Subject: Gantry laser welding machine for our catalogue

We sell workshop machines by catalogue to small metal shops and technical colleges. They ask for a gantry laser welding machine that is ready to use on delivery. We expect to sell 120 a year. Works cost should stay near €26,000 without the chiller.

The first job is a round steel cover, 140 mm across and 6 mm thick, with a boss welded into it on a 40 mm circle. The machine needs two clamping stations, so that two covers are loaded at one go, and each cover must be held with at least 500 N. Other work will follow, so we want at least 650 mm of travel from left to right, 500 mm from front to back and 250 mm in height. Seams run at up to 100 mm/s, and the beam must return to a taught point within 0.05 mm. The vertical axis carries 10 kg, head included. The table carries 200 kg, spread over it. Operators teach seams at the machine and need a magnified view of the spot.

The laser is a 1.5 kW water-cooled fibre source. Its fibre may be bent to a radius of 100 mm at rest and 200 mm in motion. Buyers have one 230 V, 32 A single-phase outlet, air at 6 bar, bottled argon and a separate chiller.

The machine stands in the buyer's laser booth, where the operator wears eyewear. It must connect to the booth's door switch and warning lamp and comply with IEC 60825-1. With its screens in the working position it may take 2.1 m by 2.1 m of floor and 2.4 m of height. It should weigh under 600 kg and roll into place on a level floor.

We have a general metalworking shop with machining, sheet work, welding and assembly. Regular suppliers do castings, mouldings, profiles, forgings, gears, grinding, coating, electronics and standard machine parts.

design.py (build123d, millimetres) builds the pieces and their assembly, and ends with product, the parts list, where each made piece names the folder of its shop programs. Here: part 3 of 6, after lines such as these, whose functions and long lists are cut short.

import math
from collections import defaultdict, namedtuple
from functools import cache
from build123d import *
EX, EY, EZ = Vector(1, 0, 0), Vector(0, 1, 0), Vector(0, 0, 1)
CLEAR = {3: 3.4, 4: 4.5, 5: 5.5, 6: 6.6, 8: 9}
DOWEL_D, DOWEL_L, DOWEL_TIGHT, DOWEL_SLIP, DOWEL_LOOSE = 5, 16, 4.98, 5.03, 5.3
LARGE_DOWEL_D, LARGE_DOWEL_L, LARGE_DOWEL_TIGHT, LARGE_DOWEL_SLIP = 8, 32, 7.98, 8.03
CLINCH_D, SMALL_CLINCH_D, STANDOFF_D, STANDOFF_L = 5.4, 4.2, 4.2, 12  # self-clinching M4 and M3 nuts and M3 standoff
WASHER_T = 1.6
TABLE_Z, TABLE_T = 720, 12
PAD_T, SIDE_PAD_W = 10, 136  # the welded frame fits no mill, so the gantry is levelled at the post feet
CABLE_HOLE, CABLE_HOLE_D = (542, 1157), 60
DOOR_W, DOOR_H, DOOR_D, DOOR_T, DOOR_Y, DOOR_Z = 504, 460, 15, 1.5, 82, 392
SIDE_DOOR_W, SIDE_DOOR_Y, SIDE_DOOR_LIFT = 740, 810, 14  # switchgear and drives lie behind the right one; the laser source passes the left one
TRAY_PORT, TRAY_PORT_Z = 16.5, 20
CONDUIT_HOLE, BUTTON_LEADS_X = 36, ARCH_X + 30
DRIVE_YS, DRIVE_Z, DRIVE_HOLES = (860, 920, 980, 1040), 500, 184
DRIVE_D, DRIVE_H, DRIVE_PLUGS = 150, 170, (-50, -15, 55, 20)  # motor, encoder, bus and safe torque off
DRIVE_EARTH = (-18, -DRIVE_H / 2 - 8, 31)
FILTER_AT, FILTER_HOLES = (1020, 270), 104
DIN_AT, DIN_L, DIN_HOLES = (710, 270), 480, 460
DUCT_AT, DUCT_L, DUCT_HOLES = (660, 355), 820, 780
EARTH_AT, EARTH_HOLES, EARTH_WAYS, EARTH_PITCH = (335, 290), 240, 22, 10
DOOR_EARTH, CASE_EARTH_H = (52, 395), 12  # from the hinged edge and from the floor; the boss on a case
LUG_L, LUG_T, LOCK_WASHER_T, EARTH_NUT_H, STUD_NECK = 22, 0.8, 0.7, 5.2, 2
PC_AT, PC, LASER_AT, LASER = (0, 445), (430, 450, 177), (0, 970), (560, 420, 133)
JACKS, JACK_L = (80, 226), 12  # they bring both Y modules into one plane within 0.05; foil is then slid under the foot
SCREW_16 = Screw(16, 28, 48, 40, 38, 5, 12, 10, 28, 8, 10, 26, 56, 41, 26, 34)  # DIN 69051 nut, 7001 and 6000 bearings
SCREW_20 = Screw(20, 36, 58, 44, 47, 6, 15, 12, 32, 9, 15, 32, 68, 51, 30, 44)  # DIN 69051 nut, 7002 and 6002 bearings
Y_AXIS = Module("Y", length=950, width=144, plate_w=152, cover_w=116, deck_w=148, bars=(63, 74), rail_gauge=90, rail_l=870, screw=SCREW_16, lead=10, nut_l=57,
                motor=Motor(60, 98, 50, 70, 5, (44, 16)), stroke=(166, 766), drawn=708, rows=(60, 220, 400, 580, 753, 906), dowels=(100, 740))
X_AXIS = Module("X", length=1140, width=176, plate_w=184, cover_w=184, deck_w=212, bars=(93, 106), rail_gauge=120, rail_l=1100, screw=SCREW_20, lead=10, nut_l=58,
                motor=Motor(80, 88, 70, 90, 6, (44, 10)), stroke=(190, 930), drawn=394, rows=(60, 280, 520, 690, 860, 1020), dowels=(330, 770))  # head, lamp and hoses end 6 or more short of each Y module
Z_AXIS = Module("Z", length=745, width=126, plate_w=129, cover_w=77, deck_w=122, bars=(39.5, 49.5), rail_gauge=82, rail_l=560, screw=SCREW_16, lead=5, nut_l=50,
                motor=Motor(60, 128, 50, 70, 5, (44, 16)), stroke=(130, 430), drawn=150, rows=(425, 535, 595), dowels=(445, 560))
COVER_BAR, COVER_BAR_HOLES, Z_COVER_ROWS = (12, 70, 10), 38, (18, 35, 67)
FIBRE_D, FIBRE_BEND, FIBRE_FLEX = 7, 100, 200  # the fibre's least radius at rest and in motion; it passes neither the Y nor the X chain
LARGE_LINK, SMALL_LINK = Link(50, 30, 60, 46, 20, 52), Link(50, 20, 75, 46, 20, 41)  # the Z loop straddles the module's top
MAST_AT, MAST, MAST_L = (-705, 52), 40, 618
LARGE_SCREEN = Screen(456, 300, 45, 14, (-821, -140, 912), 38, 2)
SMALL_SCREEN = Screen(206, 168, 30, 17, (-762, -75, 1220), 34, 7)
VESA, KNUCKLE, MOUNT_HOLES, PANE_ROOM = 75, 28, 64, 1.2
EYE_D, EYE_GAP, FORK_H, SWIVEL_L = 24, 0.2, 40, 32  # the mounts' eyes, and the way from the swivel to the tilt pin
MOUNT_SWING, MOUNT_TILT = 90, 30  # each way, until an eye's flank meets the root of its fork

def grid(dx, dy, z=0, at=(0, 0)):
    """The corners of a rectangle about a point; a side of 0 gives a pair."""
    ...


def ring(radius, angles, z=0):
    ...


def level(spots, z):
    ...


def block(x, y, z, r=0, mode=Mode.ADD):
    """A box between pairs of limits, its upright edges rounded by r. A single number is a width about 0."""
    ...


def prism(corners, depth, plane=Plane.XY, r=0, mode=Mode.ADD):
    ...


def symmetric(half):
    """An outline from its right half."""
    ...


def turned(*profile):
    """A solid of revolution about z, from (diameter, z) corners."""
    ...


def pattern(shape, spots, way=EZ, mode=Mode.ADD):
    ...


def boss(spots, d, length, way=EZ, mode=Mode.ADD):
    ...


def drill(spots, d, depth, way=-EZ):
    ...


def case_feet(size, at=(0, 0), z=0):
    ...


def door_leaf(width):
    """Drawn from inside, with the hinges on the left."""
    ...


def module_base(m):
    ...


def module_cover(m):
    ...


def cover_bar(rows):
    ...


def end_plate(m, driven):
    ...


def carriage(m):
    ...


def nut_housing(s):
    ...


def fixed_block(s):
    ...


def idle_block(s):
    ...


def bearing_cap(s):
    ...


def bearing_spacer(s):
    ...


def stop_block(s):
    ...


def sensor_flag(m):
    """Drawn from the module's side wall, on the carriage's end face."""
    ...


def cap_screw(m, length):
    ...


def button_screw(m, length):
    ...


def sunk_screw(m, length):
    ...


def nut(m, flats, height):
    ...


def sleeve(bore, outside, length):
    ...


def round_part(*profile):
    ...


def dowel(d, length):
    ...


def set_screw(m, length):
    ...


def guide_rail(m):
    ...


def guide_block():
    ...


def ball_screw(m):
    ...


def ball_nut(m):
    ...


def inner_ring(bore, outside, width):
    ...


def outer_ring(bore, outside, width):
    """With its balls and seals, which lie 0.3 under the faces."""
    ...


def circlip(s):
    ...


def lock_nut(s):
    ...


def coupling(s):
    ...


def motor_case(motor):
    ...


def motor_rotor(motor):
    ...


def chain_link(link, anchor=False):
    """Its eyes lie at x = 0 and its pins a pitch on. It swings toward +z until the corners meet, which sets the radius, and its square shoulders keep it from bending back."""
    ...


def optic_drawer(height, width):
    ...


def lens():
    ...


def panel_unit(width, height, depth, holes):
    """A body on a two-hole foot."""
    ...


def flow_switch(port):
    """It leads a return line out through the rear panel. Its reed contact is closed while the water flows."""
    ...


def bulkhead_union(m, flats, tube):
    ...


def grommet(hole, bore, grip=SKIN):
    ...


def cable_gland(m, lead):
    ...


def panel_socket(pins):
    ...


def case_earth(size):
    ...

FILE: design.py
def rack_case(size):
    """A sheet case on two foot strips, with slots and handles in front and a bare earth boss on top."""
    w, d, h = size
    block(w, d, (0, h), 3)
    block(w + 34, d - 200, (0, 2), 3)
    block(w - 3, d - 3, (1.5, h - 1.5), mode=Mode.SUBTRACT)
    drill(case_feet(size, z=2), CLEAR[4], 2)
    boss([case_earth(size)], 16, CASE_EARTH_H, -EZ)
    drill([case_earth(size)], 6, CASE_EARTH_H)
    with Locations(*[(x, -d / 2, h / 2) for x in range(-133, 134, 14)]):
        Box(6, 4, h - 50, mode=Mode.SUBTRACT)
    for s in (-1, 1):
        block((s * (w / 2 - 20), s * (w / 2 - 30)), (-d / 2 - 28, -d / 2), (20, h - 20), 2)
        block((s * (w / 2 - 20), s * (w / 2 - 30)), (-d / 2 - 20, -d / 2), (28, h - 28), mode=Mode.SUBTRACT)


def make_laser_source():
    with BuildPart() as source:
        rack_case(LASER)
        block(520, 380, (1, 28))  # cold plate
        pattern(turned((150, 0), (190, 0), (190, 30), (150, 30)), [(140, 70, 28)])  # coil of active fibre
        with Locations((-110, 70, 40)):
            with GridLocations(66, 110, 4, 2):
                Box(50, 90, 24)  # pump diodes
        block(480, (-180, -70), (28, 95))  # diode supply
    return source.part


def make_computer():
    with BuildPart() as computer:
        rack_case(PC)
        block((-200, 105), (-30, 214), (1, 8))  # main board
        block((110, 205), (70, 220), (1, 150))  # supply
        for x in (-160, -120):
            block((x, x + 2), (20, 214), (8, 120))  # motion and video cards
    return computer.part


def make_servo_drive():
    with BuildPart() as drive:
        block(45, DRIVE_H, (0, DRIVE_D), 2)
        block(41, DRIVE_H - 4, (4, DRIVE_D - 2), mode=Mode.SUBTRACT)
        block(30, DRIVE_HOLES + 14, (0, 2), 3)
        drill(grid(0, DRIVE_HOLES, 2), CLEAR[4], 2)
        for z in range(70, 140, 10):
            block(30, DRIVE_H, (z, z + 4), mode=Mode.SUBTRACT)
        for y in DRIVE_PLUGS:
            block(18, (y - 13, y + 13), (DRIVE_D, DRIVE_D + 12), 2)
        boss([DRIVE_EARTH], 8, 10, EY)  # earth terminal
    return drive.part


def make_mains_filter():
    with BuildPart() as body:
        panel_unit(86, 56, 45, FILTER_HOLES)
    return body.part


def earth_way(k):
    return EARTH_PITCH * (k - (EARTH_WAYS - 1) / 2)


def make_earth_bar():
    with BuildPart() as bar:
        panel_unit(EARTH_WAYS * EARTH_PITCH + 6, 12, 16, EARTH_HOLES)
        boss([(earth_way(k), 0, 16) for k in range(EARTH_WAYS)], 6, 3)
    return bar.part


def make_earth_lug():
    with BuildPart() as lug:
        boss([(0, 0, 0)], 12, LUG_T)
        block(5, (0, 12), (0, LUG_T))
        boss([(0, LUG_L, 3)], 6, 12, -EY)
        drill([(0, LUG_L, 3)], 4, 12, -EY)
        drill([(0, 0, LUG_T)], 6.4, LUG_T)
    return lug.part


def make_mounting_rail():  # EN 60715
    with BuildPart() as rail:
        prism(symmetric([(13.5, 0), (13.5, 6.5), (17.5, 6.5), (17.5, 7.5), (12.5, 7.5), (12.5, 1)]), DIN_L, Plane.YZ.offset(-DIN_L / 2))
        drill(grid(DIN_HOLES, 0, 1), CLEAR[4], 1)
    return rail.part


def rail_unit(width, depth, poles):
    with BuildPart() as unit:
        prism(symmetric([(17.5, 7.5), (17.5, 6.5), (17, 6.5), (17.5, 4), (40, 4), (40, depth - 16), (22, depth - 16), (22, depth)]), width, Plane.YZ.offset(-width / 2))
        drill([(width * ((k + 0.5) / poles - 0.5), y, depth - 16) for k in range(poles) for y in (-31, 31)], 5, 6)
    return unit.part


def make_wiring_duct():
    with BuildPart() as duct:
        block(DUCT_L, 40, (0, 60))
        block(DUCT_L, 36, (2, 58), mode=Mode.SUBTRACT)
        with Locations((0, 0, 31)):
            with GridLocations(20, 0, 39, 1):
                Box(12, 40, 48, mode=Mode.SUBTRACT)
        drill(grid(DUCT_HOLES, 0, 2), CLEAR[4], 2)
        drill(grid(DUCT_HOLES, 0, 60), 14, 2)
    return duct.part


# ---------------------------------------------------------------- Monitors

def monitor_case(s):
    """The screen faces +z from z = 0."""
    with BuildPart() as case:
        block(s.width, s.height, (-18, 0), 4)
        chamfer(case.edges().group_by(Axis.Z)[-1], 1.5)
        for z, shrink in ((-18, 0.95), (-s.depth, 0.7)):
            with BuildSketch(Plane.XY.offset(z)):
                RectangleRounded(s.width * shrink, s.height * shrink, 10)
        loft()
        block(s.width - 2 * s.bezel, s.height - 2 * s.bezel, (-5, 0), mode=Mode.SUBTRACT)
        block(s.width - 3 * s.bezel, s.height - 3 * s.bezel, (-18, -5), mode=Mode.SUBTRACT)
        block(0.68 * s.width, 0.68 * s.height, (10 - s.depth, -18), mode=Mode.SUBTRACT)
        drill(grid(VESA, VESA, -s.depth), 4, 8, EZ)  # VESA 75
        if s is SMALL_SCREEN:
            boss([(x, s.bezel / 2 - s.height / 2, 0) for x in (*range(-48, 43, 15), 60)], 5, 1)
    return case.part


def monitor_screen(s):
    with BuildPart() as screen:
        block(s.width - 2 * (s.bezel + PANE_ROOM), s.height - 2 * (s.bezel + PANE_ROOM), (-5, -2))
    return screen.part


def screen_at(s):
    return Pos(*s.centre) * Rot(0, 0, s.turn) * Rot(90 - s.tilt, 0, 0)


def mount_pivots(s):
    """The arm's pivot at the post, the swivel at its end, and the tilt pin behind the monitor."""
    pin = (screen_at(s) * Pos(0, 0, -s.depth - KNUCKLE)).position
    return Vector(MAST_AT[0] - MAST / 2 - KNUCKLE, MAST_AT[1], pin.Z), pin + EY.rotate(Axis.Z, s.turn) * SWIVEL_L, pin

def mount_fork(width, height, holes, d):
    with BuildPart() as fork:
        block(width, height, (0, 4), 5)
        block(EYE_D, FORK_H, (4, KNUCKLE))
        boss([(0, -FORK_H / 2, KNUCKLE)], EYE_D, FORK_H, EY)
        block(2 * EYE_D, EYE_D, (KNUCKLE - EYE_D / 2 - EYE_GAP, KNUCKLE + EYE_D), mode=Mode.SUBTRACT)
        boss([(0, -EYE_D / 2, KNUCKLE)], 8, EYE_D, EY)
        drill(level(holes, 4), d, 4)
    return fork.part


def make_mount_knuckle():
    """A fork on the arm's end, and along x the eye that the head tilts on."""
    r, flank = EYE_D / 2, math.radians(MOUNT_TILT)
    root, nose, half = SWIVEL_L - r, SWIVEL_L + r / math.cos(flank), r + 2
    shoulder = nose - half * math.tan(flank)
    with BuildPart() as knuckle:
        block((0, root), EYE_D, FORK_H)
        boss([(0, 0, -FORK_H / 2)], EYE_D, FORK_H)
        block((-EYE_D, r + EYE_GAP), 2 * EYE_D, EYE_D, mode=Mode.SUBTRACT)
        boss([(0, 0, -r)], 8, EYE_D)
        with BuildSketch(Plane.XZ) as eye:
            Polygon((root, -half), (shoulder, -half), (nose, 0), (shoulder, half), (root, half), align=None)
            fillet(eye.vertices().sort_by(Axis.X)[-1], r)
        extrude(amount=r, both=True)
        drill([(SWIVEL_L, r, 0)], 8.1, EYE_D, -EY)
    return knuckle.part


def mount_arm(s):
    a, b, _ = mount_pivots(s)
    with BuildPart() as arm:
        with BuildSketch():
            SlotCenterPoint(((b - a).length / 2, 0), (0, 0), EYE_D)
        extrude(amount=EYE_D / 2, both=True)
        drill([(x, 0, EYE_D / 2) for x in (0, (b - a).length)], 8.1, EYE_D)
    return arm.part


# ---------------------------------------------------------------- Catalogue units, to their data sheets

EMERGENCY_STOP_D = 22  # threaded body in the hole
EMERGENCY_STOP_COLLAR = 29.5  # collar diameter
EMERGENCY_STOP_COLLAR_H = 11  # collar height
EMERGENCY_STOP_HEAD = 40  # mushroom head diameter
EMERGENCY_STOP_HEAD_H = 19  # head height
EMERGENCY_STOP_RISE = 39  # head's top above the panel, without a key
EMERGENCY_STOP_TRAVEL = 5  # travel to the latch
EMERGENCY_STOP_KEY_D = 0  # lock barrel in the head, 0 for twist release
EMERGENCY_STOP_PANEL = 2  # panel thickness that it is drawn for
EMERGENCY_STOP_MAX_PANEL = 5  # thickest panel
EMERGENCY_STOP_NUT = 29  # fixing ring diameter
EMERGENCY_STOP_NUT_H = 6  # fixing ring height
EMERGENCY_STOP_DEEP = 47  # depth behind the panel's front, without solder tabs
EMERGENCY_STOP_BLOCK_W = 10  # width of one contact block
EMERGENCY_STOP_BLOCK_L = 38  # length of the contact blocks
EMERGENCY_STOP_BLOCKS = 2  # contact blocks side by side
EMERGENCY_STOP_SCREW = 5.5  # head of a terminal screw, turned from behind (0: solder tabs)
EMERGENCY_STOP_TERM_W = 0  # solder tab's width (0: screw terminals)
EMERGENCY_STOP_TERM_T = 0  # solder tab's thickness
EMERGENCY_STOP_TERM_L = 0  # solder tab's length


def make_emergency_stop_body():
    with BuildPart() as body:
        Cylinder(EMERGENCY_STOP_COLLAR / 2, EMERGENCY_STOP_COLLAR_H, align=(Align.CENTER, Align.CENTER, Align.MIN))
        fillet(body.edges().group_by(Axis.Z)[-1], 1.2)
        Cylinder(EMERGENCY_STOP_D / 2, EMERGENCY_STOP_MAX_PANEL + EMERGENCY_STOP_NUT_H + 2, rotation=(180, 0, 0), align=(Align.CENTER, Align.CENTER, Align.MIN))
        with Locations((0, 0, EMERGENCY_STOP_COLLAR_H)):
            Cylinder(0.41 * EMERGENCY_STOP_D + 0.15, 2 * EMERGENCY_STOP_TRAVEL + 2, mode=Mode.SUBTRACT)  # the head's stem slides here
    return body.part


def make_emergency_stop_head():
    with BuildPart() as head:
        with Locations((0, 0, EMERGENCY_STOP_RISE - EMERGENCY_STOP_HEAD_H / 2)):
            Cylinder(EMERGENCY_STOP_HEAD / 2, EMERGENCY_STOP_HEAD_H)
        fillet(head.edges().group_by(Axis.Z)[-1], 0.5 * EMERGENCY_STOP_HEAD_H)
        fillet(head.edges().group_by(Axis.Z)[0], 1.5)
        with Locations((0, 0, EMERGENCY_STOP_COLLAR_H - 0.8)):
            Cylinder(0.41 * EMERGENCY_STOP_D, EMERGENCY_STOP_RISE - EMERGENCY_STOP_COLLAR_H - 2, align=(Align.CENTER, Align.CENTER, Align.MIN))
        if EMERGENCY_STOP_KEY_D:
            with Locations((0, 0, EMERGENCY_STOP_RISE - 1)):
                Cylinder(EMERGENCY_STOP_KEY_D / 2, 5, align=(Align.CENTER, Align.CENTER, Align.MIN))
            with Locations((0, 0, EMERGENCY_STOP_RISE + 4)):
                Box(2, 0.55 * EMERGENCY_STOP_KEY_D, 6, mode=Mode.SUBTRACT)  # keyway
        else:
            with BuildSketch(Plane.XY.offset(EMERGENCY_STOP_RISE)):  # arrows that show the way to turn
                for a in (0, 120, 240):
                    SlotArc(CenterArc((0, 0), 0.19 * EMERGENCY_STOP_HEAD, a, 60), 0.035 * EMERGENCY_STOP_HEAD)
                    with Locations(Location((0.19 * EMERGENCY_STOP_HEAD * math.cos(math.radians(a)), 0.19 * EMERGENCY_STOP_HEAD * math.sin(math.radians(a)), 0), (0, 0, a + 30))):
                        RegularPolygon(0.07 * EMERGENCY_STOP_HEAD, 3)
            extrude(amount=-0.7, mode=Mode.SUBTRACT)
    return head.part


def make_emergency_stop_nut():
    with BuildPart() as nut:
        with Locations((0, 0, -EMERGENCY_STOP_PANEL - EMERGENCY_STOP_NUT_H / 2)):
            Cylinder(EMERGENCY_STOP_NUT / 2, EMERGENCY_STOP_NUT_H)
            with PolarLocations(EMERGENCY_STOP_NUT / 2, 12):
                Cylinder(0.05 * EMERGENCY_STOP_NUT, EMERGENCY_STOP_NUT_H, mode=Mode.SUBTRACT)
            Cylinder(EMERGENCY_STOP_D / 2, EMERGENCY_STOP_NUT_H, mode=Mode.SUBTRACT)
    return nut.part


def make_emergency_stop_contacts():
    top = -EMERGENCY_STOP_MAX_PANEL - EMERGENCY_STOP_NUT_H - 2
    with BuildPart() as contacts:
        with Locations((0, 0, top - 3)):
            Box(EMERGENCY_STOP_COLLAR, EMERGENCY_STOP_COLLAR, 6)  # coupling on the body's end
        fillet(contacts.edges().filter_by(Axis.Z), 2)
        with Locations((0, 0, (top - 6 - EMERGENCY_STOP_DEEP) / 2)):
            with GridLocations(EMERGENCY_STOP_BLOCK_W, 0, EMERGENCY_STOP_BLOCKS, 1):
                Box(EMERGENCY_STOP_BLOCK_W - 0.3, EMERGENCY_STOP_BLOCK_L, EMERGENCY_STOP_DEEP + top - 6)
        if EMERGENCY_STOP_SCREW:
            with GridLocations(EMERGENCY_STOP_BLOCK_W, EMERGENCY_STOP_BLOCK_L, EMERGENCY_STOP_BLOCKS, 2):
                with Locations((0, 0, 8 - EMERGENCY_STOP_DEEP)):
                    Box(4.5, 12, 4.5, mode=Mode.SUBTRACT)  # the wire goes in at the block's end
            with GridLocations(EMERGENCY_STOP_BLOCK_W, EMERGENCY_STOP_BLOCK_L - 10, EMERGENCY_STOP_BLOCKS, 2):
                with Locations((0, 0, -EMERGENCY_STOP_DEEP)):
                    Cylinder(EMERGENCY_STOP_SCREW / 2 + 0.5, 6, mode=Mode.SUBTRACT)
                with Locations((0, 0, 2.2 - EMERGENCY_STOP_DEEP)):
                    Cylinder(EMERGENCY_STOP_SCREW / 2, 2.4)  # terminal screw, sunk
                with Locations((0, 0, 1 - EMERGENCY_STOP_DEEP)):
                    Box(EMERGENCY_STOP_SCREW, 1, 1.6, mode=Mode.SUBTRACT)
        else:
            with Locations((0, 0, -EMERGENCY_STOP_DEEP - EMERGENCY_STOP_TERM_L / 2)):
                with GridLocations(EMERGENCY_STOP_BLOCK_W, EMERGENCY_STOP_BLOCK_L - 1.6 * EMERGENCY_STOP_TERM_W, EMERGENCY_STOP_BLOCKS, 2):
                    Box(EMERGENCY_STOP_TERM_W, EMERGENCY_STOP_TERM_T, EMERGENCY_STOP_TERM_L)
    return contacts.part


KEY_SELECTOR_SWITCH_BEZEL = 30  # bezel diameter
KEY_SELECTOR_SWITCH_RIM = 9  # bezel height above the panel
KEY_SELECTOR_SWITCH_FACE = 19  # diameter of the turning part in the bezel
KEY_SELECTOR_SWITCH_TALL = 42  # highest point above the panel
KEY_SELECTOR_SWITCH_DRAWN = 45
KEY_SELECTOR_SWITCH_PANEL = 2  # panel thickness that the nut is drawn for
KEY_SELECTOR_SWITCH_BLOCKS = 1  # contact blocks, side by side
KEY_SELECTOR_SWITCH_DEPTH = 45  # depth behind the panel's front, without wires


def make_key_selector_switch_head():
    with BuildPart() as head:
        with Locations((0, 0, KEY_SELECTOR_SWITCH_RIM / 2)):
            Cylinder(KEY_SELECTOR_SWITCH_BEZEL / 2, KEY_SELECTOR_SWITCH_RIM)
        chamfer(head.edges().group_by(Axis.Z)[-1], 1.5)
        with Locations((0, 0, -8)):
            Cylinder(11, 16)  # M22 barrel through the panel
        with Locations((0, 11.5, -0.4 * KEY_SELECTOR_SWITCH_PANEL)):
            Box(3, 2.4, 0.8 * KEY_SELECTOR_SWITCH_PANEL)  # lug that sits in the hole's notch
        with Locations((0, 0, KEY_SELECTOR_SWITCH_RIM / 2 + 1)):
            Cylinder(KEY_SELECTOR_SWITCH_FACE / 2 + 0.15, KEY_SELECTOR_SWITCH_RIM - 2, mode=Mode.SUBTRACT)  # pocket for the turning part
        with Locations((0, 0, -9)):
            Cylinder(8, 14, mode=Mode.SUBTRACT)
    return head.part


def make_key_selector_switch_nut():
    with BuildPart() as nut:
        with Locations((0, 0, -KEY_SELECTOR_SWITCH_PANEL - 2.5)):
            Cylinder(14.3, 5)
            Cylinder(11, 5, mode=Mode.SUBTRACT)
            with PolarLocations(14.6, 12):
                Cylinder(1.2, 5, mode=Mode.SUBTRACT)  # grips for the ring spanner
    return nut.part


def make_key_selector_switch_lock():
    with BuildPart() as lock:
        with Locations((0, 0, KEY_SELECTOR_SWITCH_RIM / 2 + 1.75)):
            Cylinder(KEY_SELECTOR_SWITCH_FACE / 2, KEY_SELECTOR_SWITCH_RIM - 0.5)
        chamfer(lock.edges().group_by(Axis.Z)[-1], 0.6)
        with Locations((0, 0, (KEY_SELECTOR_SWITCH_RIM + KEY_SELECTOR_SWITCH_TALL) / 2 - 6)):
            Box(2, 8, KEY_SELECTOR_SWITCH_TALL - KEY_SELECTOR_SWITCH_RIM - 12)  # the key's blade
        with BuildSketch(Plane.YZ):
            with Locations((0, KEY_SELECTOR_SWITCH_TALL - 10)):
                RectangleRounded(24, 20, 7)
            with Locations((0, KEY_SELECTOR_SWITCH_TALL - 5)):
                Circle(2.5, mode=Mode.SUBTRACT)  # for a key ring
        extrude(amount=1, both=True)
    return lock.part.rotate(Axis.Z, KEY_SELECTOR_SWITCH_DRAWN)


def make_key_selector_switch_contacts():
    deep = KEY_SELECTOR_SWITCH_DEPTH - 20
    with BuildPart() as block:
        with Locations((0, 0, -16)):
            Box(30, 34, 8)  # carrier, clamped on the barrel
        with Locations((0, 0, -14)):
            Cylinder(11.05, 4, mode=Mode.SUBTRACT)
        with Locations((0, 0, -20 - deep / 2)):
            with GridLocations(20, 1, KEY_SELECTOR_SWITCH_BLOCKS, 1):
                Box(9.8, 40, deep)
        with Locations((0, 0, -KEY_SELECTOR_SWITCH_DEPTH)):
            with GridLocations(20, 30, KEY_SELECTOR_SWITCH_BLOCKS, 2):
                Cylinder(3.3, 8, mode=Mode.SUBTRACT)
        with Locations((0, 0, -KEY_SELECTOR_SWITCH_DEPTH + 3)):
            with GridLocations(20, 30, KEY_SELECTOR_SWITCH_BLOCKS, 2):
                Cylinder(2.9, 2)  # terminal screws
                with Locations((0, 0, -1)):
                    Box(5, 0.8, 1.2, mode=Mode.SUBTRACT)
        with Locations((0, 0, -KEY_SELECTOR_SWITCH_DEPTH + 8)):
            with GridLocations(20, 40, KEY_SELECTOR_SWITCH_BLOCKS, 2):
                Box(5, 8, 4, mode=Mode.SUBTRACT)  # wire entries
    return block.part


INDUSTRIAL_PUSH_BUTTON_BEZEL = 29.5  # bezel diameter
INDUSTRIAL_PUSH_BUTTON_BEZEL_H = 11  # bezel height
INDUSTRIAL_PUSH_BUTTON_THREAD = 22  # barrel thread, major diameter
INDUSTRIAL_PUSH_BUTTON_BUTTON = 22.5  # button diameter
INDUSTRIAL_PUSH_BUTTON_RAISE = 0  # button's top above the bezel
INDUSTRIAL_PUSH_BUTTON_TRAVEL = 4  # button travel
INDUSTRIAL_PUSH_BUTTON_PANEL = 2  # panel thickness for which the nut is drawn
INDUSTRIAL_PUSH_BUTTON_BLOCKS = [-10]  # x of each contact block's middle
INDUSTRIAL_PUSH_BUTTON_BLOCK_L = 40  # contact block length, along y
INDUSTRIAL_PUSH_BUTTON_DEPTH = 52  # depth behind the panel's front


def make_industrial_push_button_barrel():
    with BuildPart() as barrel:
        with Locations((0, 0, INDUSTRIAL_PUSH_BUTTON_BEZEL_H / 2)):
            Cylinder(INDUSTRIAL_PUSH_BUTTON_BEZEL / 2, INDUSTRIAL_PUSH_BUTTON_BEZEL_H)
        chamfer(barrel.edges().sort_by(Axis.Z)[-1], 2.2)
        with Locations((0, 0, -9)):
            Cylinder(INDUSTRIAL_PUSH_BUTTON_THREAD / 2, 18)
        with Locations((0, 0, 1)):
            Cylinder(INDUSTRIAL_PUSH_BUTTON_BUTTON / 2 + 0.15, 20, align=(Align.CENTER, Align.CENTER, Align.MIN), mode=Mode.SUBTRACT)
        with Locations((0, INDUSTRIAL_PUSH_BUTTON_THREAD / 2, -0.8)):
            Box(3, 2.4, 1.6)  # key for the notch in the panel
    return barrel.part


def make_industrial_push_button_button():
    with BuildPart() as button:
        with Locations((0, 0, 1.2 + INDUSTRIAL_PUSH_BUTTON_TRAVEL)):
            Cylinder(INDUSTRIAL_PUSH_BUTTON_BUTTON / 2, INDUSTRIAL_PUSH_BUTTON_BEZEL_H + INDUSTRIAL_PUSH_BUTTON_RAISE - 1.2 - INDUSTRIAL_PUSH_BUTTON_TRAVEL, align=(Align.CENTER, Align.CENTER, Align.MIN))
        fillet(button.edges().sort_by(Axis.Z)[-1], 0.8)
    return button.part


def make_industrial_push_button_nut():
    with BuildPart() as nut:
        with BuildSketch(Plane.XY.offset(-INDUSTRIAL_PUSH_BUTTON_PANEL)):
            Circle(14)
            with PolarLocations(14, 12):
                Circle(1, mode=Mode.SUBTRACT)  # grips for the ring spanner
            Circle(INDUSTRIAL_PUSH_BUTTON_THREAD / 2 + 0.05, mode=Mode.SUBTRACT)
        extrude(amount=-5)
    return nut.part


def make_industrial_push_button_blocks():
    with BuildPart() as blocks:
        with BuildSketch(Plane.XY.offset(-14)):
            RectangleRounded(30, INDUSTRIAL_PUSH_BUTTON_BLOCK_L, 2)  # collar that clips on the barrel
        extrude(amount=-10)
        with Locations((0, 0, -14)):
            Cylinder(INDUSTRIAL_PUSH_BUTTON_THREAD / 2 + 0.05, 8, mode=Mode.SUBTRACT)
        with Locations(*[(x, 0, -12 - INDUSTRIAL_PUSH_BUTTON_DEPTH / 2) for x in INDUSTRIAL_PUSH_BUTTON_BLOCKS]):
            Box(9.6, INDUSTRIAL_PUSH_BUTTON_BLOCK_L - 2, INDUSTRIAL_PUSH_BUTTON_DEPTH - 24)
        with Locations(*[(x, s * (INDUSTRIAL_PUSH_BUTTON_BLOCK_L / 2 - 6), -INDUSTRIAL_PUSH_BUTTON_DEPTH) for x in INDUSTRIAL_PUSH_BUTTON_BLOCKS for s in (-1, 1)]):
            Cylinder(3.3, 8, mode=Mode.SUBTRACT)  # terminal screws
        with Locations(*[(x, s * (INDUSTRIAL_PUSH_BUTTON_BLOCK_L / 2 - 6), -INDUSTRIAL_PUSH_BUTTON_DEPTH + 3) for x in INDUSTRIAL_PUSH_BUTTON_BLOCKS for s in (-1, 1)]):
            Cylinder(2.8, 2.4)
            Box(6, 0.8, 1.2, align=(Align.CENTER, Align.CENTER, Align.MAX), mode=Mode.SUBTRACT)
    return blocks.part


POWER_SUPPLY_ENCLOSED_L = 215  # length
POWER_SUPPLY_ENCLOSED_W = 115  # width
POWER_SUPPLY_ENCLOSED_H = 30  # height
POWER_SUPPLY_ENCLOSED_HOLES = [[-75.0, -25.0], [-75.0, 25.0], [75.0, -25.0], [75.0, 25.0]]  # threaded holes in the base, x and y
POWER_SUPPLY_ENCLOSED_THREAD = 4  # their thread
POWER_SUPPLY_ENCLOSED_SCREW_IN = 4  # how deep a screw may enter the base
POWER_SUPPLY_ENCLOSED_ENDS = 9  # screw terminals
POWER_SUPPLY_ENCLOSED_PITCH = 9.5  # terminals, centre to centre
POWER_SUPPLY_ENCLOSED_STEP = 17  # length of the terminals' end
POWER_SUPPLY_ENCLOSED_VENTS = [14, 12]  # ventilation holes along and across
POWER_SUPPLY_ENCLOSED_VENT_X = 26.5  # middle of the ventilation holes
POWER_SUPPLY_ENCLOSED_FAN = [60]  # fan diameter; none if it cools by itself


def make_power_supply_enclosed_supply():
    edge = POWER_SUPPLY_ENCLOSED_L / 2 - POWER_SUPPLY_ENCLOSED_STEP  # the cover ends here, the terminals begin
    side = -POWER_SUPPLY_ENCLOSED_W / 2 + 3 + POWER_SUPPLY_ENCLOSED_ENDS * POWER_SUPPLY_ENCLOSED_PITCH / 2  # middle of the terminals
    low = Align.CENTER, Align.CENTER, Align.MIN
    with BuildPart() as supply:
        with Locations((-POWER_SUPPLY_ENCLOSED_STEP / 2, 0, 0)):
            Box(POWER_SUPPLY_ENCLOSED_L - POWER_SUPPLY_ENCLOSED_STEP, POWER_SUPPLY_ENCLOSED_W, POWER_SUPPLY_ENCLOSED_H, align=low)
        Box(POWER_SUPPLY_ENCLOSED_L, POWER_SUPPLY_ENCLOSED_W, 1.5, align=low)
        with Locations((edge + POWER_SUPPLY_ENCLOSED_STEP / 2 - 1, side, 0)):
            Box(POWER_SUPPLY_ENCLOSED_STEP - 2, POWER_SUPPLY_ENCLOSED_ENDS * POWER_SUPPLY_ENCLOSED_PITCH + 1.5, POWER_SUPPLY_ENCLOSED_H - 13, align=low)
        with Locations(*[(edge + POWER_SUPPLY_ENCLOSED_STEP / 2 - 1, side + (k - POWER_SUPPLY_ENCLOSED_ENDS / 2) * POWER_SUPPLY_ENCLOSED_PITCH, 0) for k in range(POWER_SUPPLY_ENCLOSED_ENDS + 1)]):
            Box(POWER_SUPPLY_ENCLOSED_STEP - 2, 1.5, POWER_SUPPLY_ENCLOSED_H - 5, align=low)
        with Locations(*[(edge + POWER_SUPPLY_ENCLOSED_STEP / 2, side + (k + 0.5 - POWER_SUPPLY_ENCLOSED_ENDS / 2) * POWER_SUPPLY_ENCLOSED_PITCH, POWER_SUPPLY_ENCLOSED_H - 13) for k in range(POWER_SUPPLY_ENCLOSED_ENDS)]):
            Cylinder(POWER_SUPPLY_ENCLOSED_PITCH * 0.35, 2.5, align=low)  # terminal screws
        with Locations(*[(edge + POWER_SUPPLY_ENCLOSED_STEP / 2, side + (k + 0.5 - POWER_SUPPLY_ENCLOSED_ENDS / 2) * POWER_SUPPLY_ENCLOSED_PITCH, POWER_SUPPLY_ENCLOSED_H - 10.5) for k in range(POWER_SUPPLY_ENCLOSED_ENDS)]):
            Box(POWER_SUPPLY_ENCLOSED_PITCH * 0.6, 1, 1.6, mode=Mode.SUBTRACT)
        with Locations(Location((edge, POWER_SUPPLY_ENCLOSED_W / 2 - 5, POWER_SUPPLY_ENCLOSED_H / 2), (0, 90, 0))):
            Cylinder(2.5, 4, align=low)  # trims the output voltage
        with Locations((POWER_SUPPLY_ENCLOSED_VENT_X, 0, POWER_SUPPLY_ENCLOSED_H)):
            with GridLocations(8, 8, *POWER_SUPPLY_ENCLOSED_VENTS):
                Cylinder(2.5, 2, mode=Mode.SUBTRACT)
        for fan in POWER_SUPPLY_ENCLOSED_FAN:
            with BuildSketch(Plane.XY.offset(POWER_SUPPLY_ENCLOSED_H)):
                with Locations((-POWER_SUPPLY_ENCLOSED_L / 2 + fan / 2 + 8, 0)):
                    for r in (1, 0.78, 0.56):
                        Circle(r * fan / 2)
                        Circle(r * fan / 2 - 4, mode=Mode.SUBTRACT)
                    Rectangle(fan, 3, mode=Mode.SUBTRACT)
                    Rectangle(3, fan, mode=Mode.SUBTRACT)
            extrude(amount=-1, mode=Mode.SUBTRACT)
        with Locations(*[(x, y, 0) for x, y in POWER_SUPPLY_ENCLOSED_HOLES]):
            Cylinder(POWER_SUPPLY_ENCLOSED_THREAD / 2, POWER_SUPPLY_ENCLOSED_SCREW_IN, align=low, mode=Mode.SUBTRACT)
    return supply.part


def make_power_supply_enclosed_terminal_cover():
    edge = POWER_SUPPLY_ENCLOSED_L / 2 - POWER_SUPPLY_ENCLOSED_STEP
    with BuildPart() as cover:
        with Locations((edge + 0.3, -POWER_SUPPLY_ENCLOSED_W / 2 + 3 + POWER_SUPPLY_ENCLOSED_ENDS * POWER_SUPPLY_ENCLOSED_PITCH / 2, POWER_SUPPLY_ENCLOSED_H - 0.5)):
            Box(POWER_SUPPLY_ENCLOSED_STEP - 0.3, POWER_SUPPLY_ENCLOSED_ENDS * POWER_SUPPLY_ENCLOSED_PITCH + 1.5, 1.2, align=(Align.MIN, Align.CENTER, Align.MAX))
        with Locations((POWER_SUPPLY_ENCLOSED_L / 2, -POWER_SUPPLY_ENCLOSED_W / 2 + 3 + POWER_SUPPLY_ENCLOSED_ENDS * POWER_SUPPLY_ENCLOSED_PITCH / 2, POWER_SUPPLY_ENCLOSED_H - 0.5)):
            Box(1.2, POWER_SUPPLY_ENCLOSED_ENDS * POWER_SUPPLY_ENCLOSED_PITCH + 1.5, 7, align=(Align.MAX, Align.CENTER, Align.MAX))
    return cover.part


FAN_S = 120  # side of the square frame
FAN_T = 25  # depth of the frame
FAN_P = 105  # pitch of the four screw holes
FAN_HOLE = 4.3  # screw hole
FAN_FL = 4  # thickness of each of the two flanges
FAN_BORE = 115.6  # air duct's inner diameter
FAN_HUB = 42  # rotor hub's diameter
FAN_BLADES = 7  # blades
FAN_ARMS = 4  # struts that hold the motor
FAN_ARM = 3.4  # depth of the struts
FAN_WIRE = 1.5  # lead's outer diameter


def make_fan_frame():
    with BuildPart() as frame:
        with BuildSketch(Plane.XY, Plane.XY.offset(FAN_T - FAN_FL)):
            RectangleRounded(FAN_S, FAN_S, (FAN_S - FAN_P) * 0.42)
        extrude(amount=FAN_FL)
        with Locations((0, 0, FAN_T / 2)):
            Cylinder(FAN_S / 2 - 0.2, FAN_T)
            Cylinder(FAN_BORE / 2, FAN_T, mode=Mode.SUBTRACT)
        with Locations((0, 0, FAN_ARM / 2)):
            Cylinder(FAN_HUB / 2, FAN_ARM)  # motor's base, with the circuit board inside
        reach = (FAN_BORE + 1 - FAN_HUB) / 2 + 1
        for k in range(FAN_ARMS):
            with Locations(Location((0, 0, 0), (0, 0, 360 / FAN_ARMS * k - 90)) * Location((FAN_HUB / 2 - 1 + reach / 2, 0, FAN_ARM / 2))):
                Box(reach, 2 * FAN_WIRE + 1.4, FAN_ARM)
        with Locations(*[(x, y, FAN_T / 2) for x in (-FAN_P / 2, FAN_P / 2) for y in (-FAN_P / 2, FAN_P / 2)]):
            Cylinder(FAN_HOLE / 2, FAN_T, mode=Mode.SUBTRACT)
        with Locations((0, -FAN_HUB / 2 + 1 - FAN_S / 2, FAN_WIRE / 2)):
            Box(2 * FAN_WIRE + 0.1, FAN_S, FAN_WIRE + 0.1, mode=Mode.SUBTRACT)  # the leads' channel, out through the flange
    return frame.part


def make_fan_rotor():
    low, high = FAN_ARM + 0.4, FAN_T - 0.5
    tall, tip = high - low - 0.8, FAN_BORE / 2 - 0.012 * FAN_S - 0.1
    with BuildPart() as blade:
        for r, lean in ((FAN_HUB / 2 - 0.6, 48), (tip + 2, 28)):
            c, s = math.cos(math.radians(lean)), math.sin(math.radians(lean))
            half = tall / s / 2 * 0.94
            with BuildSketch(Plane((r, 0, (low + high) / 2), (0, c, s), (1, 0, 0))):
                with BuildLine():
                    ThreePointArc((-half, 0), (0, half * 0.14 + 0.5 + FAN_S / 150), (half, 0))
                    ThreePointArc((half, 0), (0, half * 0.14), (-half, 0))
                make_face()
        loft()
        with Locations((0, 0, (low + high) / 2)):
            Cylinder(tip, high - low, mode=Mode.INTERSECT)
    with BuildPart() as rotor:
        with Locations((0, 0, (low + high) / 2)):
            Cylinder(FAN_HUB / 2, high - low)
        fillet(rotor.edges().group_by(Axis.Z)[-1], FAN_HUB * 0.04)
        for k in range(FAN_BLADES):
            add(blade.part.rotate(Axis.Z, 360 / FAN_BLADES * k))
    return rotor.part


def make_fan_leads():
    start, end = -FAN_HUB / 2 + 0.9, -FAN_S / 2 - 12  # the first 12 mm of about 300
    with BuildPart() as leads:
        with Locations(*[Location((x, (start + end) / 2, FAN_WIRE / 2), (90, 0, 0)) for x in (-FAN_WIRE / 2, FAN_WIRE / 2)]):
            Cylinder(FAN_WIRE / 2 - 0.02, start - end)
    return leads.part


PUSH_IN_FITTING_TUBE = 6  # tube outside diameter
PUSH_IN_FITTING_D = 5  # thread diameter, major
PUSH_IN_FITTING_PITCH = 0.8  # thread pitch
PUSH_IN_FITTING_LT = 4  # thread length
PUSH_IN_FITTING_HEX = 12  # width across flats
PUSH_IN_FITTING_HEX_H = 4  # height of the hexagon
PUSH_IN_FITTING_BODY = 11.8  # body diameter
PUSH_IN_FITTING_H = 16.5  # height of the body over the seat
PUSH_IN_FITTING_COLLAR = 2.5  # height of the release collar over the body
PUSH_IN_FITTING_INSERT = 17  # depth that the tube goes in, from the collar's top
PUSH_IN_FITTING_ORIFICE = 2.5  # narrowest bore


def make_push_in_fitting_body():
    up, down = (Align.CENTER, Align.CENTER, Align.MIN), (Align.CENTER, Align.CENTER, Align.MAX)
    with BuildPart() as body:
        Cylinder(PUSH_IN_FITTING_BODY / 2, PUSH_IN_FITTING_H, align=up)
        chamfer(body.faces().sort_by(Axis.Z)[-1].edges(), 0.6)
        with BuildSketch():
            RegularPolygon(PUSH_IN_FITTING_HEX / 2, 6, major_radius=False)
        extrude(amount=PUSH_IN_FITTING_HEX_H)
        Cylinder(PUSH_IN_FITTING_D / 2, PUSH_IN_FITTING_LT, align=down)
        chamfer(body.faces().sort_by(Axis.Z)[0].edges(), PUSH_IN_FITTING_PITCH * 0.6)
        Cylinder(PUSH_IN_FITTING_ORIFICE / 2, 2 * PUSH_IN_FITTING_H + 2 * PUSH_IN_FITTING_LT, mode=Mode.SUBTRACT)
        with Locations((0, 0, PUSH_IN_FITTING_H)):
            Cylinder(PUSH_IN_FITTING_TUBE / 2 + 0.1, PUSH_IN_FITTING_INSERT - PUSH_IN_FITTING_COLLAR, align=down, mode=Mode.SUBTRACT)  # the tube stops here
            Cylinder(PUSH_IN_FITTING_TUBE / 2 + 1, 6, align=down, mode=Mode.SUBTRACT)  # room for the collar's sleeve
    return body.part


def make_push_in_fitting_collar():
    up = (Align.CENTER, Align.CENTER, Align.MIN)
    with BuildPart() as collar:
        with Locations((0, 0, PUSH_IN_FITTING_H - 4.5)):
            Cylinder(PUSH_IN_FITTING_TUBE / 2 + 0.95, 4.5 + PUSH_IN_FITTING_COLLAR, align=up)
        with Locations((0, 0, PUSH_IN_FITTING_H + 1.1)):
            Cylinder(PUSH_IN_FITTING_TUBE / 2 + 2, PUSH_IN_FITTING_COLLAR - 1.1, align=up)
        chamfer(collar.faces().sort_by(Axis.Z)[-1].edges(), 0.3)
        with Locations((0, 0, PUSH_IN_FITTING_H)):
            Cylinder(PUSH_IN_FITTING_TUBE / 2 + 0.1, 20, mode=Mode.SUBTRACT)
    return collar.part


SLOT_NUT_THREAD = 6  # thread diameter
SLOT_NUT_L = 22  # length along the groove
SLOT_NUT_W = 13.5  # width under the lips
SLOT_NUT_B = 6.4  # thickness under the lips
SLOT_NUT_EDGE = 4  # height of the upright sides, above the bevels
SLOT_NUT_NECK = 7.8  # width of the rib that stands in the opening
SLOT_NUT_RIB = 1.2  # height of that rib
SLOT_NUT_END = 8  # from the thread's axis to the near end
SLOT_NUT_BALL = 3.5  # diameter of the sprung ball
SLOT_NUT_OUT = 1.3  # the ball stands out, pressed in by the groove's floor


def make_slot_nut_nut():
    low = SLOT_NUT_W / 2 - (SLOT_NUT_B - SLOT_NUT_EDGE)  # half the width of the underside, between 45 degree bevels
    with BuildPart() as nut:
        with BuildSketch(Plane.YZ.offset(-SLOT_NUT_END)):
            with BuildLine():
                Polyline((-SLOT_NUT_W / 2, 0), (-SLOT_NUT_W / 2, -SLOT_NUT_EDGE), (-low, -SLOT_NUT_B), (low, -SLOT_NUT_B), (SLOT_NUT_W / 2, -SLOT_NUT_EDGE), (SLOT_NUT_W / 2, 0),
                         (SLOT_NUT_NECK / 2, 0), (SLOT_NUT_NECK / 2, SLOT_NUT_RIB), (-SLOT_NUT_NECK / 2, SLOT_NUT_RIB), (-SLOT_NUT_NECK / 2, 0), close=True)
            make_face()
        extrude(amount=SLOT_NUT_L)
        with Locations((SLOT_NUT_L - SLOT_NUT_END - SLOT_NUT_BALL / 2 - 0.6, 0, SLOT_NUT_BALL / 2 - SLOT_NUT_B - SLOT_NUT_OUT)):
            Sphere(SLOT_NUT_BALL / 2)  # the sprung ball, which presses on the groove's floor
        Cylinder(SLOT_NUT_THREAD / 2, 4 * SLOT_NUT_B, mode=Mode.SUBTRACT)
    return nut.part


ROTARY_CAM_SWITCH_A = 64  # front plate, square
ROTARY_CAM_SWITCH_PLATE = 6  # front plate thickness
ROTARY_CAM_SWITCH_E = 48  # fixing holes apart, both ways
ROTARY_CAM_SWITCH_SCREW = 4  # fixing screw
ROTARY_CAM_SWITCH_CENTRE = 12  # panel hole for the shaft
ROTARY_CAM_SWITCH_PANEL = 2  # panel thickness that it is drawn for
ROTARY_CAM_SWITCH_B = 58  # switch body, square
ROTARY_CAM_SWITCH_BASE = 22  # depth of the indexing part behind the panel
ROTARY_CAM_SWITCH_STAGE = 12.8  # depth of one contact stage
ROTARY_CAM_SWITCH_STAGES = 2  # stages, two contacts each
ROTARY_CAM_SWITCH_GRIP = 62  # knob's grip length
ROTARY_CAM_SWITCH_HASP = (6.5, 23, 18)  # hole for a padlock, through hasp and grip at 0: diameter, radius, height
ROTARY_CAM_SWITCH_KNOB_D = 38  # knob's disc
ROTARY_CAM_SWITCH_KNOB_H = 26  # knob height above the plate
ROTARY_CAM_SWITCH_ANGLES = [0, 60]  # knob angles of the positions, clockwise from the top


def make_rotary_cam_switch_plate():
    with BuildPart() as plate:
        with Locations((0, 0, ROTARY_CAM_SWITCH_PLATE / 2)):
            Box(ROTARY_CAM_SWITCH_A, ROTARY_CAM_SWITCH_A, ROTARY_CAM_SWITCH_PLATE)
        fillet(plate.edges().filter_by(Axis.Z), 3)
        fillet(plate.edges().group_by(Axis.Z)[-1], 1)
        with Locations((0, 0, ROTARY_CAM_SWITCH_PLATE)):
            Cylinder(ROTARY_CAM_SWITCH_KNOB_D / 2 + 0.5, 3, mode=Mode.SUBTRACT)  # the knob's seat
            for a in ROTARY_CAM_SWITCH_ANGLES:  # a mark for each position
                with Locations(Location((0, 0, 0), (0, 0, -a))):
                    with Locations((0, ROTARY_CAM_SWITCH_KNOB_D / 2 + 2.8, 0)):
                        Box(1, 3, 0.8, mode=Mode.SUBTRACT)
        Cylinder(ROTARY_CAM_SWITCH_CENTRE / 2 - 1, 4 * ROTARY_CAM_SWITCH_PLATE, mode=Mode.SUBTRACT)
        with GridLocations(ROTARY_CAM_SWITCH_E, ROTARY_CAM_SWITCH_E, 2, 2):
            Cylinder(ROTARY_CAM_SWITCH_SCREW / 2 + 0.1, 4 * ROTARY_CAM_SWITCH_PLATE, mode=Mode.SUBTRACT)
            with Locations((0, 0, ROTARY_CAM_SWITCH_PLATE)):
                Cylinder(ROTARY_CAM_SWITCH_SCREW + 0.1, 5, mode=Mode.SUBTRACT)
        d, y, z = ROTARY_CAM_SWITCH_HASP
        block((-10, -7), (y - 4.5, y + 7), (ROTARY_CAM_SWITCH_PLATE, z + 7))
        drill([(-10, y, z)], d, 3, EX)
    return plate.part


def make_rotary_cam_switch_body():
    with BuildPart() as body:
        with Locations((0, 0, -ROTARY_CAM_SWITCH_PANEL - ROTARY_CAM_SWITCH_BASE / 2)):
            Box(ROTARY_CAM_SWITCH_B, ROTARY_CAM_SWITCH_B, ROTARY_CAM_SWITCH_BASE)
        fillet(body.edges().filter_by(Axis.Z), 4)
        for k in range(ROTARY_CAM_SWITCH_STAGES):
            z = -ROTARY_CAM_SWITCH_PANEL - ROTARY_CAM_SWITCH_BASE - k * ROTARY_CAM_SWITCH_STAGE
            with BuildSketch(Plane.XY.offset(z)):
                RectangleRounded(ROTARY_CAM_SWITCH_B - 3, ROTARY_CAM_SWITCH_B - 3, 2)
            extrude(amount=-0.6)
            with BuildSketch(Plane.XY.offset(z - 0.6)):
                RectangleRounded(ROTARY_CAM_SWITCH_B, ROTARY_CAM_SWITCH_B - 3, 2)
            extrude(amount=0.6 - ROTARY_CAM_SWITCH_STAGE)
            with Locations(*[(x * ROTARY_CAM_SWITCH_B / 2, y * ROTARY_CAM_SWITCH_B / 4, z - ROTARY_CAM_SWITCH_STAGE / 2) for x in (-1, 1) for y in (-1, 1)]):
                Box(9, 0.2 * ROTARY_CAM_SWITCH_B, ROTARY_CAM_SWITCH_STAGE - 2.6, mode=Mode.SUBTRACT)  # room for the wires
        with BuildSketch(Plane.XY.offset(-ROTARY_CAM_SWITCH_PANEL - ROTARY_CAM_SWITCH_BASE - ROTARY_CAM_SWITCH_STAGES * ROTARY_CAM_SWITCH_STAGE)):
            RectangleRounded(ROTARY_CAM_SWITCH_B - 6, ROTARY_CAM_SWITCH_B - 6, 3)
        extrude(amount=-2)
        with Locations((0, 0, -ROTARY_CAM_SWITCH_PANEL)):
            Cylinder(ROTARY_CAM_SWITCH_CENTRE / 2 - 2, 2 * ROTARY_CAM_SWITCH_PLATE + 1, mode=Mode.SUBTRACT)  # the shaft's socket
            with GridLocations(ROTARY_CAM_SWITCH_E, ROTARY_CAM_SWITCH_E, 2, 2):
                Cylinder(ROTARY_CAM_SWITCH_SCREW / 2 + 0.03, 24, mode=Mode.SUBTRACT)  # threads for the fixing screws, 12 deep
    return body.part


def make_rotary_cam_switch_knob():
    with BuildPart() as knob:
        with Locations((0, 0, ROTARY_CAM_SWITCH_PLATE + 1)):
            Cylinder(ROTARY_CAM_SWITCH_KNOB_D / 2, 4.6)
        with BuildSketch(Plane.XY.offset(ROTARY_CAM_SWITCH_PLATE + 3)):
            SlotOverall(ROTARY_CAM_SWITCH_GRIP, 0.27 * ROTARY_CAM_SWITCH_KNOB_D, rotation=90)
        extrude(amount=ROTARY_CAM_SWITCH_KNOB_H - 3, taper=3)
        fillet(knob.edges().group_by(Axis.Z)[-1], 1)
        with Locations((0, 0.3 * ROTARY_CAM_SWITCH_GRIP, ROTARY_CAM_SWITCH_PLATE + ROTARY_CAM_SWITCH_KNOB_H)):
            Box(1.2, 0.3 * ROTARY_CAM_SWITCH_GRIP, 0.8, mode=Mode.SUBTRACT)  # pointer line
        with Locations((0, 0, -ROTARY_CAM_SWITCH_PANEL / 2)):
            Cylinder(ROTARY_CAM_SWITCH_CENTRE / 2 - 2.1, 2 * ROTARY_CAM_SWITCH_PLATE + ROTARY_CAM_SWITCH_PANEL)  # shaft into the switch
        d, y, z = ROTARY_CAM_SWITCH_HASP
        drill([(-10, y, z)], d, 20, EX)
    return knob.part


# ---------------------------------------------------------------- Pieces that are sizes of one family

def make_door():
    return door_leaf(DOOR_W)


def make_side_door():
    return door_leaf(SIDE_DOOR_W)


def make_y_base():
    return module_base(Y_AXIS)


def make_x_base():
    return module_base(X_AXIS)


def make_z_base():
    return module_base(Z_AXIS)


def make_y_cover():
    return module_cover(Y_AXIS)


def make_x_cover():
    return module_cover(X_AXIS)


def make_z_cover():
    return module_cover(Z_AXIS)


def make_y_end_plate():
    return end_plate(Y_AXIS, driven=False)


def make_x_end_plate():
    return end_plate(X_AXIS, driven=False)


def make_z_end_plate():
    return end_plate(Z_AXIS, driven=False)


def make_y_motor_plate():
    return end_plate(Y_AXIS, driven=True)


def make_x_motor_plate():
    return end_plate(X_AXIS, driven=True)


def make_z_motor_plate():
    return end_plate(Z_AXIS, driven=True)


def make_y_carriage():
    return carriage(Y_AXIS)


def make_x_carriage():
    return carriage(X_AXIS)


def make_z_carriage():
    return carriage(Z_AXIS)


def make_cover_bar():
    return cover_bar([COVER_BAR[0] / 2])


def make_z_cover_bridge():
    return cover_bar(Z_COVER_ROWS)


def make_nut_housing_16():
    return nut_housing(SCREW_16)


def make_nut_housing_20():
    return nut_housing(SCREW_20)


def make_fixed_block_16():
    return fixed_block(SCREW_16)


def make_fixed_block_20():
    return fixed_block(SCREW_20)


def make_idle_block_16():
    return idle_block(SCREW_16)


def make_idle_block_20():
    return idle_block(SCREW_20)


def make_bearing_cap_16():
    return bearing_cap(SCREW_16)


def make_bearing_cap_20():
    return bearing_cap(SCREW_20)


def make_bearing_spacer_16():
    return bearing_spacer(SCREW_16)


def make_bearing_spacer_20():
    return bearing_spacer(SCREW_20)


def make_stop_block_16():
    return stop_block(SCREW_16)


def make_stop_block_20():
    return stop_block(SCREW_20)


def make_sensor_flag():
    return sensor_flag(Y_AXIS)


def make_z_sensor_flag():
    return sensor_flag(Z_AXIS)


def make_y_rail():
    return guide_rail(Y_AXIS)


def make_x_rail():
    return guide_rail(X_AXIS)


def make_z_rail():
    return guide_rail(Z_AXIS)


def make_y_guide_block():
    return guide_block()


def make_x_guide_block():
    return guide_block()


def make_z_guide_block():
    return guide_block()


def make_y_ball_screw():
    return ball_screw(Y_AXIS)


def make_x_ball_screw():
    return ball_screw(X_AXIS)


def make_z_ball_screw():
    return ball_screw(Z_AXIS)


def make_y_ball_nut():
    return ball_nut(Y_AXIS)


def make_x_ball_nut():
    return ball_nut(X_AXIS)


def make_z_ball_nut():
    return ball_nut(Z_AXIS)


def make_thrust_inner_ring_16():
    return inner_ring(12, 28, 8)


def make_thrust_outer_ring_16():
    return outer_ring(12, 28, 8)


def make_thrust_inner_ring_20():
    return inner_ring(15, 32, 9)


def make_thrust_outer_ring_20():
    return outer_ring(15, 32, 9)

def make_tail_inner_ring_16():
    return inner_ring(10, 26, 8)


def make_tail_outer_ring_16():
    return outer_ring(10, 26, 8)


def make_tail_inner_ring_20():
    return inner_ring(15, 32, 9)


def make_tail_outer_ring_20():
    return outer_ring(15, 32, 9)


def make_circlip_16():
    return circlip(SCREW_16)


def make_circlip_20():
    return circlip(SCREW_20)


def make_lock_nut_16():
    return lock_nut(SCREW_16)


def make_lock_nut_20():
    return lock_nut(SCREW_20)


def make_coupling_16():
    return coupling(SCREW_16)


def make_coupling_20():
    return coupling(SCREW_20)


def make_y_motor():
    return motor_case(Y_AXIS.motor)


def make_z_motor():
    return motor_case(Z_AXIS.motor)


def make_y_rotor():
    return motor_rotor(Y_AXIS.motor)


def make_x_rotor():
    return motor_rotor(X_AXIS.motor)


def make_z_rotor():
    return motor_rotor(Z_AXIS.motor)


def make_large_chain_link():
    return chain_link(LARGE_LINK)


def make_large_chain_anchor():
    return chain_link(LARGE_LINK, anchor=True)


def make_small_chain_link():
    return chain_link(SMALL_LINK)


def make_small_chain_anchor():
    return chain_link(SMALL_LINK, anchor=True)


def make_window_drawer():
    return optic_drawer(10, 48)


def make_collimator_drawer():
    return optic_drawer(22, 42)


def make_protective_window():
    return round_part((0, 0), (30, 0), (30, 2), (0, 2))


def make_collimator_lens():
    return lens()


def make_focus_lens():
    return lens()


def make_small_union():
    return bulkhead_union(14, 17, 6)


def make_small_union_nut():
    return nut(14, 17, 4)


def make_large_union():
    return bulkhead_union(22, 27, 12)


def make_large_union_nut():
    return nut(22, 27, 5)


def make_gland_nut():
    return nut(25, 32, 6)


def make_mains_gland():
    return cable_gland(25, 13)


def make_fibre_gland():
    return cable_gland(32, FIBRE_D + 0.5)


def make_fibre_gland_nut():
    return nut(32, 41, 6)


def make_interlock_socket():
    return panel_socket(ring(3.5, range(0, 360, 60), 3))


def make_socket_nut():
    return nut(16, 19, 3)


def make_booth_socket():
    return panel_socket(ring(4.2, range(0, 360, 40), 3) + ring(1.6, range(0, 360, 120), 3))


def make_booth_socket_nut():
    return nut(16, 19, 3)


def make_large_flow_switch():
    return flow_switch(20)


def make_small_flow_switch():
    return flow_switch(12)


def make_conduit_grommet():
    return grommet(CONDUIT_HOLE, 29)


def make_table_grommet():
    return grommet(CABLE_HOLE_D, 50, TABLE_T + PAD_T)


def make_drawer_grommet():
    return grommet(TRAY_PORT, 10)


def make_lock_washer():
    return sleeve(6.4, 11, LOCK_WASHER_T)


def make_earth_nut():
    return nut(6, 10, EARTH_NUT_H)


def make_fan_nut():
    return nut(4, 7, 3.2)


def make_foot_nut():
    return nut(16, 24, 14.8)


def make_cam_washer():
    return sleeve(4.3, 12, 1)


def make_washer_m8():
    return sleeve(8.4, 16, WASHER_T)


def make_dowel():
    return dowel(DOWEL_D, DOWEL_L)


def make_large_dowel():
    return dowel(LARGE_DOWEL_D, LARGE_DOWEL_L)


def make_table_plug():
    return set_screw(8, 10)


def make_jack_screw():
    return set_screw(8, JACK_L)


def make_terminal_row():
    return rail_unit(62, 52, 8)


def make_safety_relay():
    return rail_unit(22.5, 112, 3)


def make_interface_relay():
    return rail_unit(14, 80, 2)


def make_contactor():
    return rail_unit(45, 88, 4)


def make_main_breaker():
    return rail_unit(36, 72, 2)


def make_laser_breaker():
    return rail_unit(36, 72, 2)


def make_drive_breaker():
    return rail_unit(36, 72, 2)


def make_control_breaker():
    return rail_unit(36, 72, 2)


def make_low_voltage_breaker():
    return rail_unit(36, 72, 2)


def make_standoff():
    return sleeve(3, STANDOFF_D, STANDOFF_L)


def make_large_monitor():
    return monitor_case(LARGE_SCREEN)


def make_large_screen():
    return monitor_screen(LARGE_SCREEN)


def make_small_monitor():
    return monitor_case(SMALL_SCREEN)


def make_small_screen():
    return monitor_screen(SMALL_SCREEN)


def make_mount_foot():
    return mount_fork(MAST, 84, grid(0, MOUNT_HOLES), CLEAR[6])


def make_mount_head():
    return mount_fork(90, 90, grid(VESA, VESA), CLEAR[4])


def make_large_mount_arm():
    return mount_arm(LARGE_SCREEN)


def make_small_mount_arm():
    return mount_arm(SMALL_SCREEN)


def make_button_screw_m3x5():
    return button_screw(3, 5)


def make_button_screw_m3x6():
    return button_screw(3, 6)


def make_button_screw_m3x8():
    return button_screw(3, 8)


def make_button_screw_m4x6():
    return button_screw(4, 6)


def make_button_screw_m4x8():
    return button_screw(4, 8)


def make_button_screw_m4x10():
    return button_screw(4, 10)


def make_button_screw_m4x12():
    return button_screw(4, 12)


def make_button_screw_m4x16():
    return button_screw(4, 16)


def make_button_screw_m5x10():
    return button_screw(5, 10)


def make_button_screw_m8x30():
    return button_screw(8, 30)


def make_cap_screw_m3x14():
    return cap_screw(3, 14)


def make_cap_screw_m4x10():
    return cap_screw(4, 10)


def make_cap_screw_m4x12():
    return cap_screw(4, 12)


def make_cap_screw_m4x16():
    return cap_screw(4, 16)


def make_cap_screw_m4x20():
    return cap_screw(4, 20)


def make_cap_screw_m4x40():
    return cap_screw(4, 40)


def make_cap_screw_m5x16():
    return cap_screw(5, 16)


def make_cap_screw_m5x20():
    return cap_screw(5, 20)


def make_cap_screw_m5x25():
    return cap_screw(5, 25)


def make_cap_screw_m5x45():
    return cap_screw(5, 45)


def make_cap_screw_m5x55():
    return cap_screw(5, 55)


def make_cap_screw_m6x10():
    return cap_screw(6, 10)


def make_cap_screw_m6x12():
    return cap_screw(6, 12)


def make_cap_screw_m6x14():
    return cap_screw(6, 14)


def make_cap_screw_m6x16():
    return cap_screw(6, 16)


def make_cap_screw_m6x20():
    return cap_screw(6, 20)


def make_cap_screw_m6x22():
    return cap_screw(6, 22)


def make_cap_screw_m6x60():
    return cap_screw(6, 60)


def make_cap_screw_m8x12():
    return cap_screw(8, 12)


def make_cap_screw_m8x20():
    return cap_screw(8, 20)


def make_cap_screw_m8x25():
    return cap_screw(8, 25)


def make_cap_screw_m8x30():
    return cap_screw(8, 30)


def make_sunk_screw_m6x30():
    return sunk_screw(6, 30)


def make_sunk_screw_m8x20():
    return sunk_screw(8, 20)


# ---------------------------------------------------------------- Places of the copies, in the order of assembly

PLACES, BODIES, JOINS, JOINTS, COUPLES, LOOPS, STOPS, DRIVES = defaultdict(list), defaultdict(list, frame=[]), [], [], [], [], [], []
HERE, FLIP = Location(), Rot(0, 180, 0)


def frame(origin, x, z):
    return Plane(origin, x_dir=x, z_dir=z).location


def facing_front(y):
    return frame((0, y, 0), EX, -EY)


def facing_right(x):
    return frame((x, 0, 0), EY, EX)


def point(at, p):
    return (at * Pos(*p)).position


def heading(at, way):
    return point(at, way) - at.position


def numbers(v):
    return [round(c, 3) for c in v]
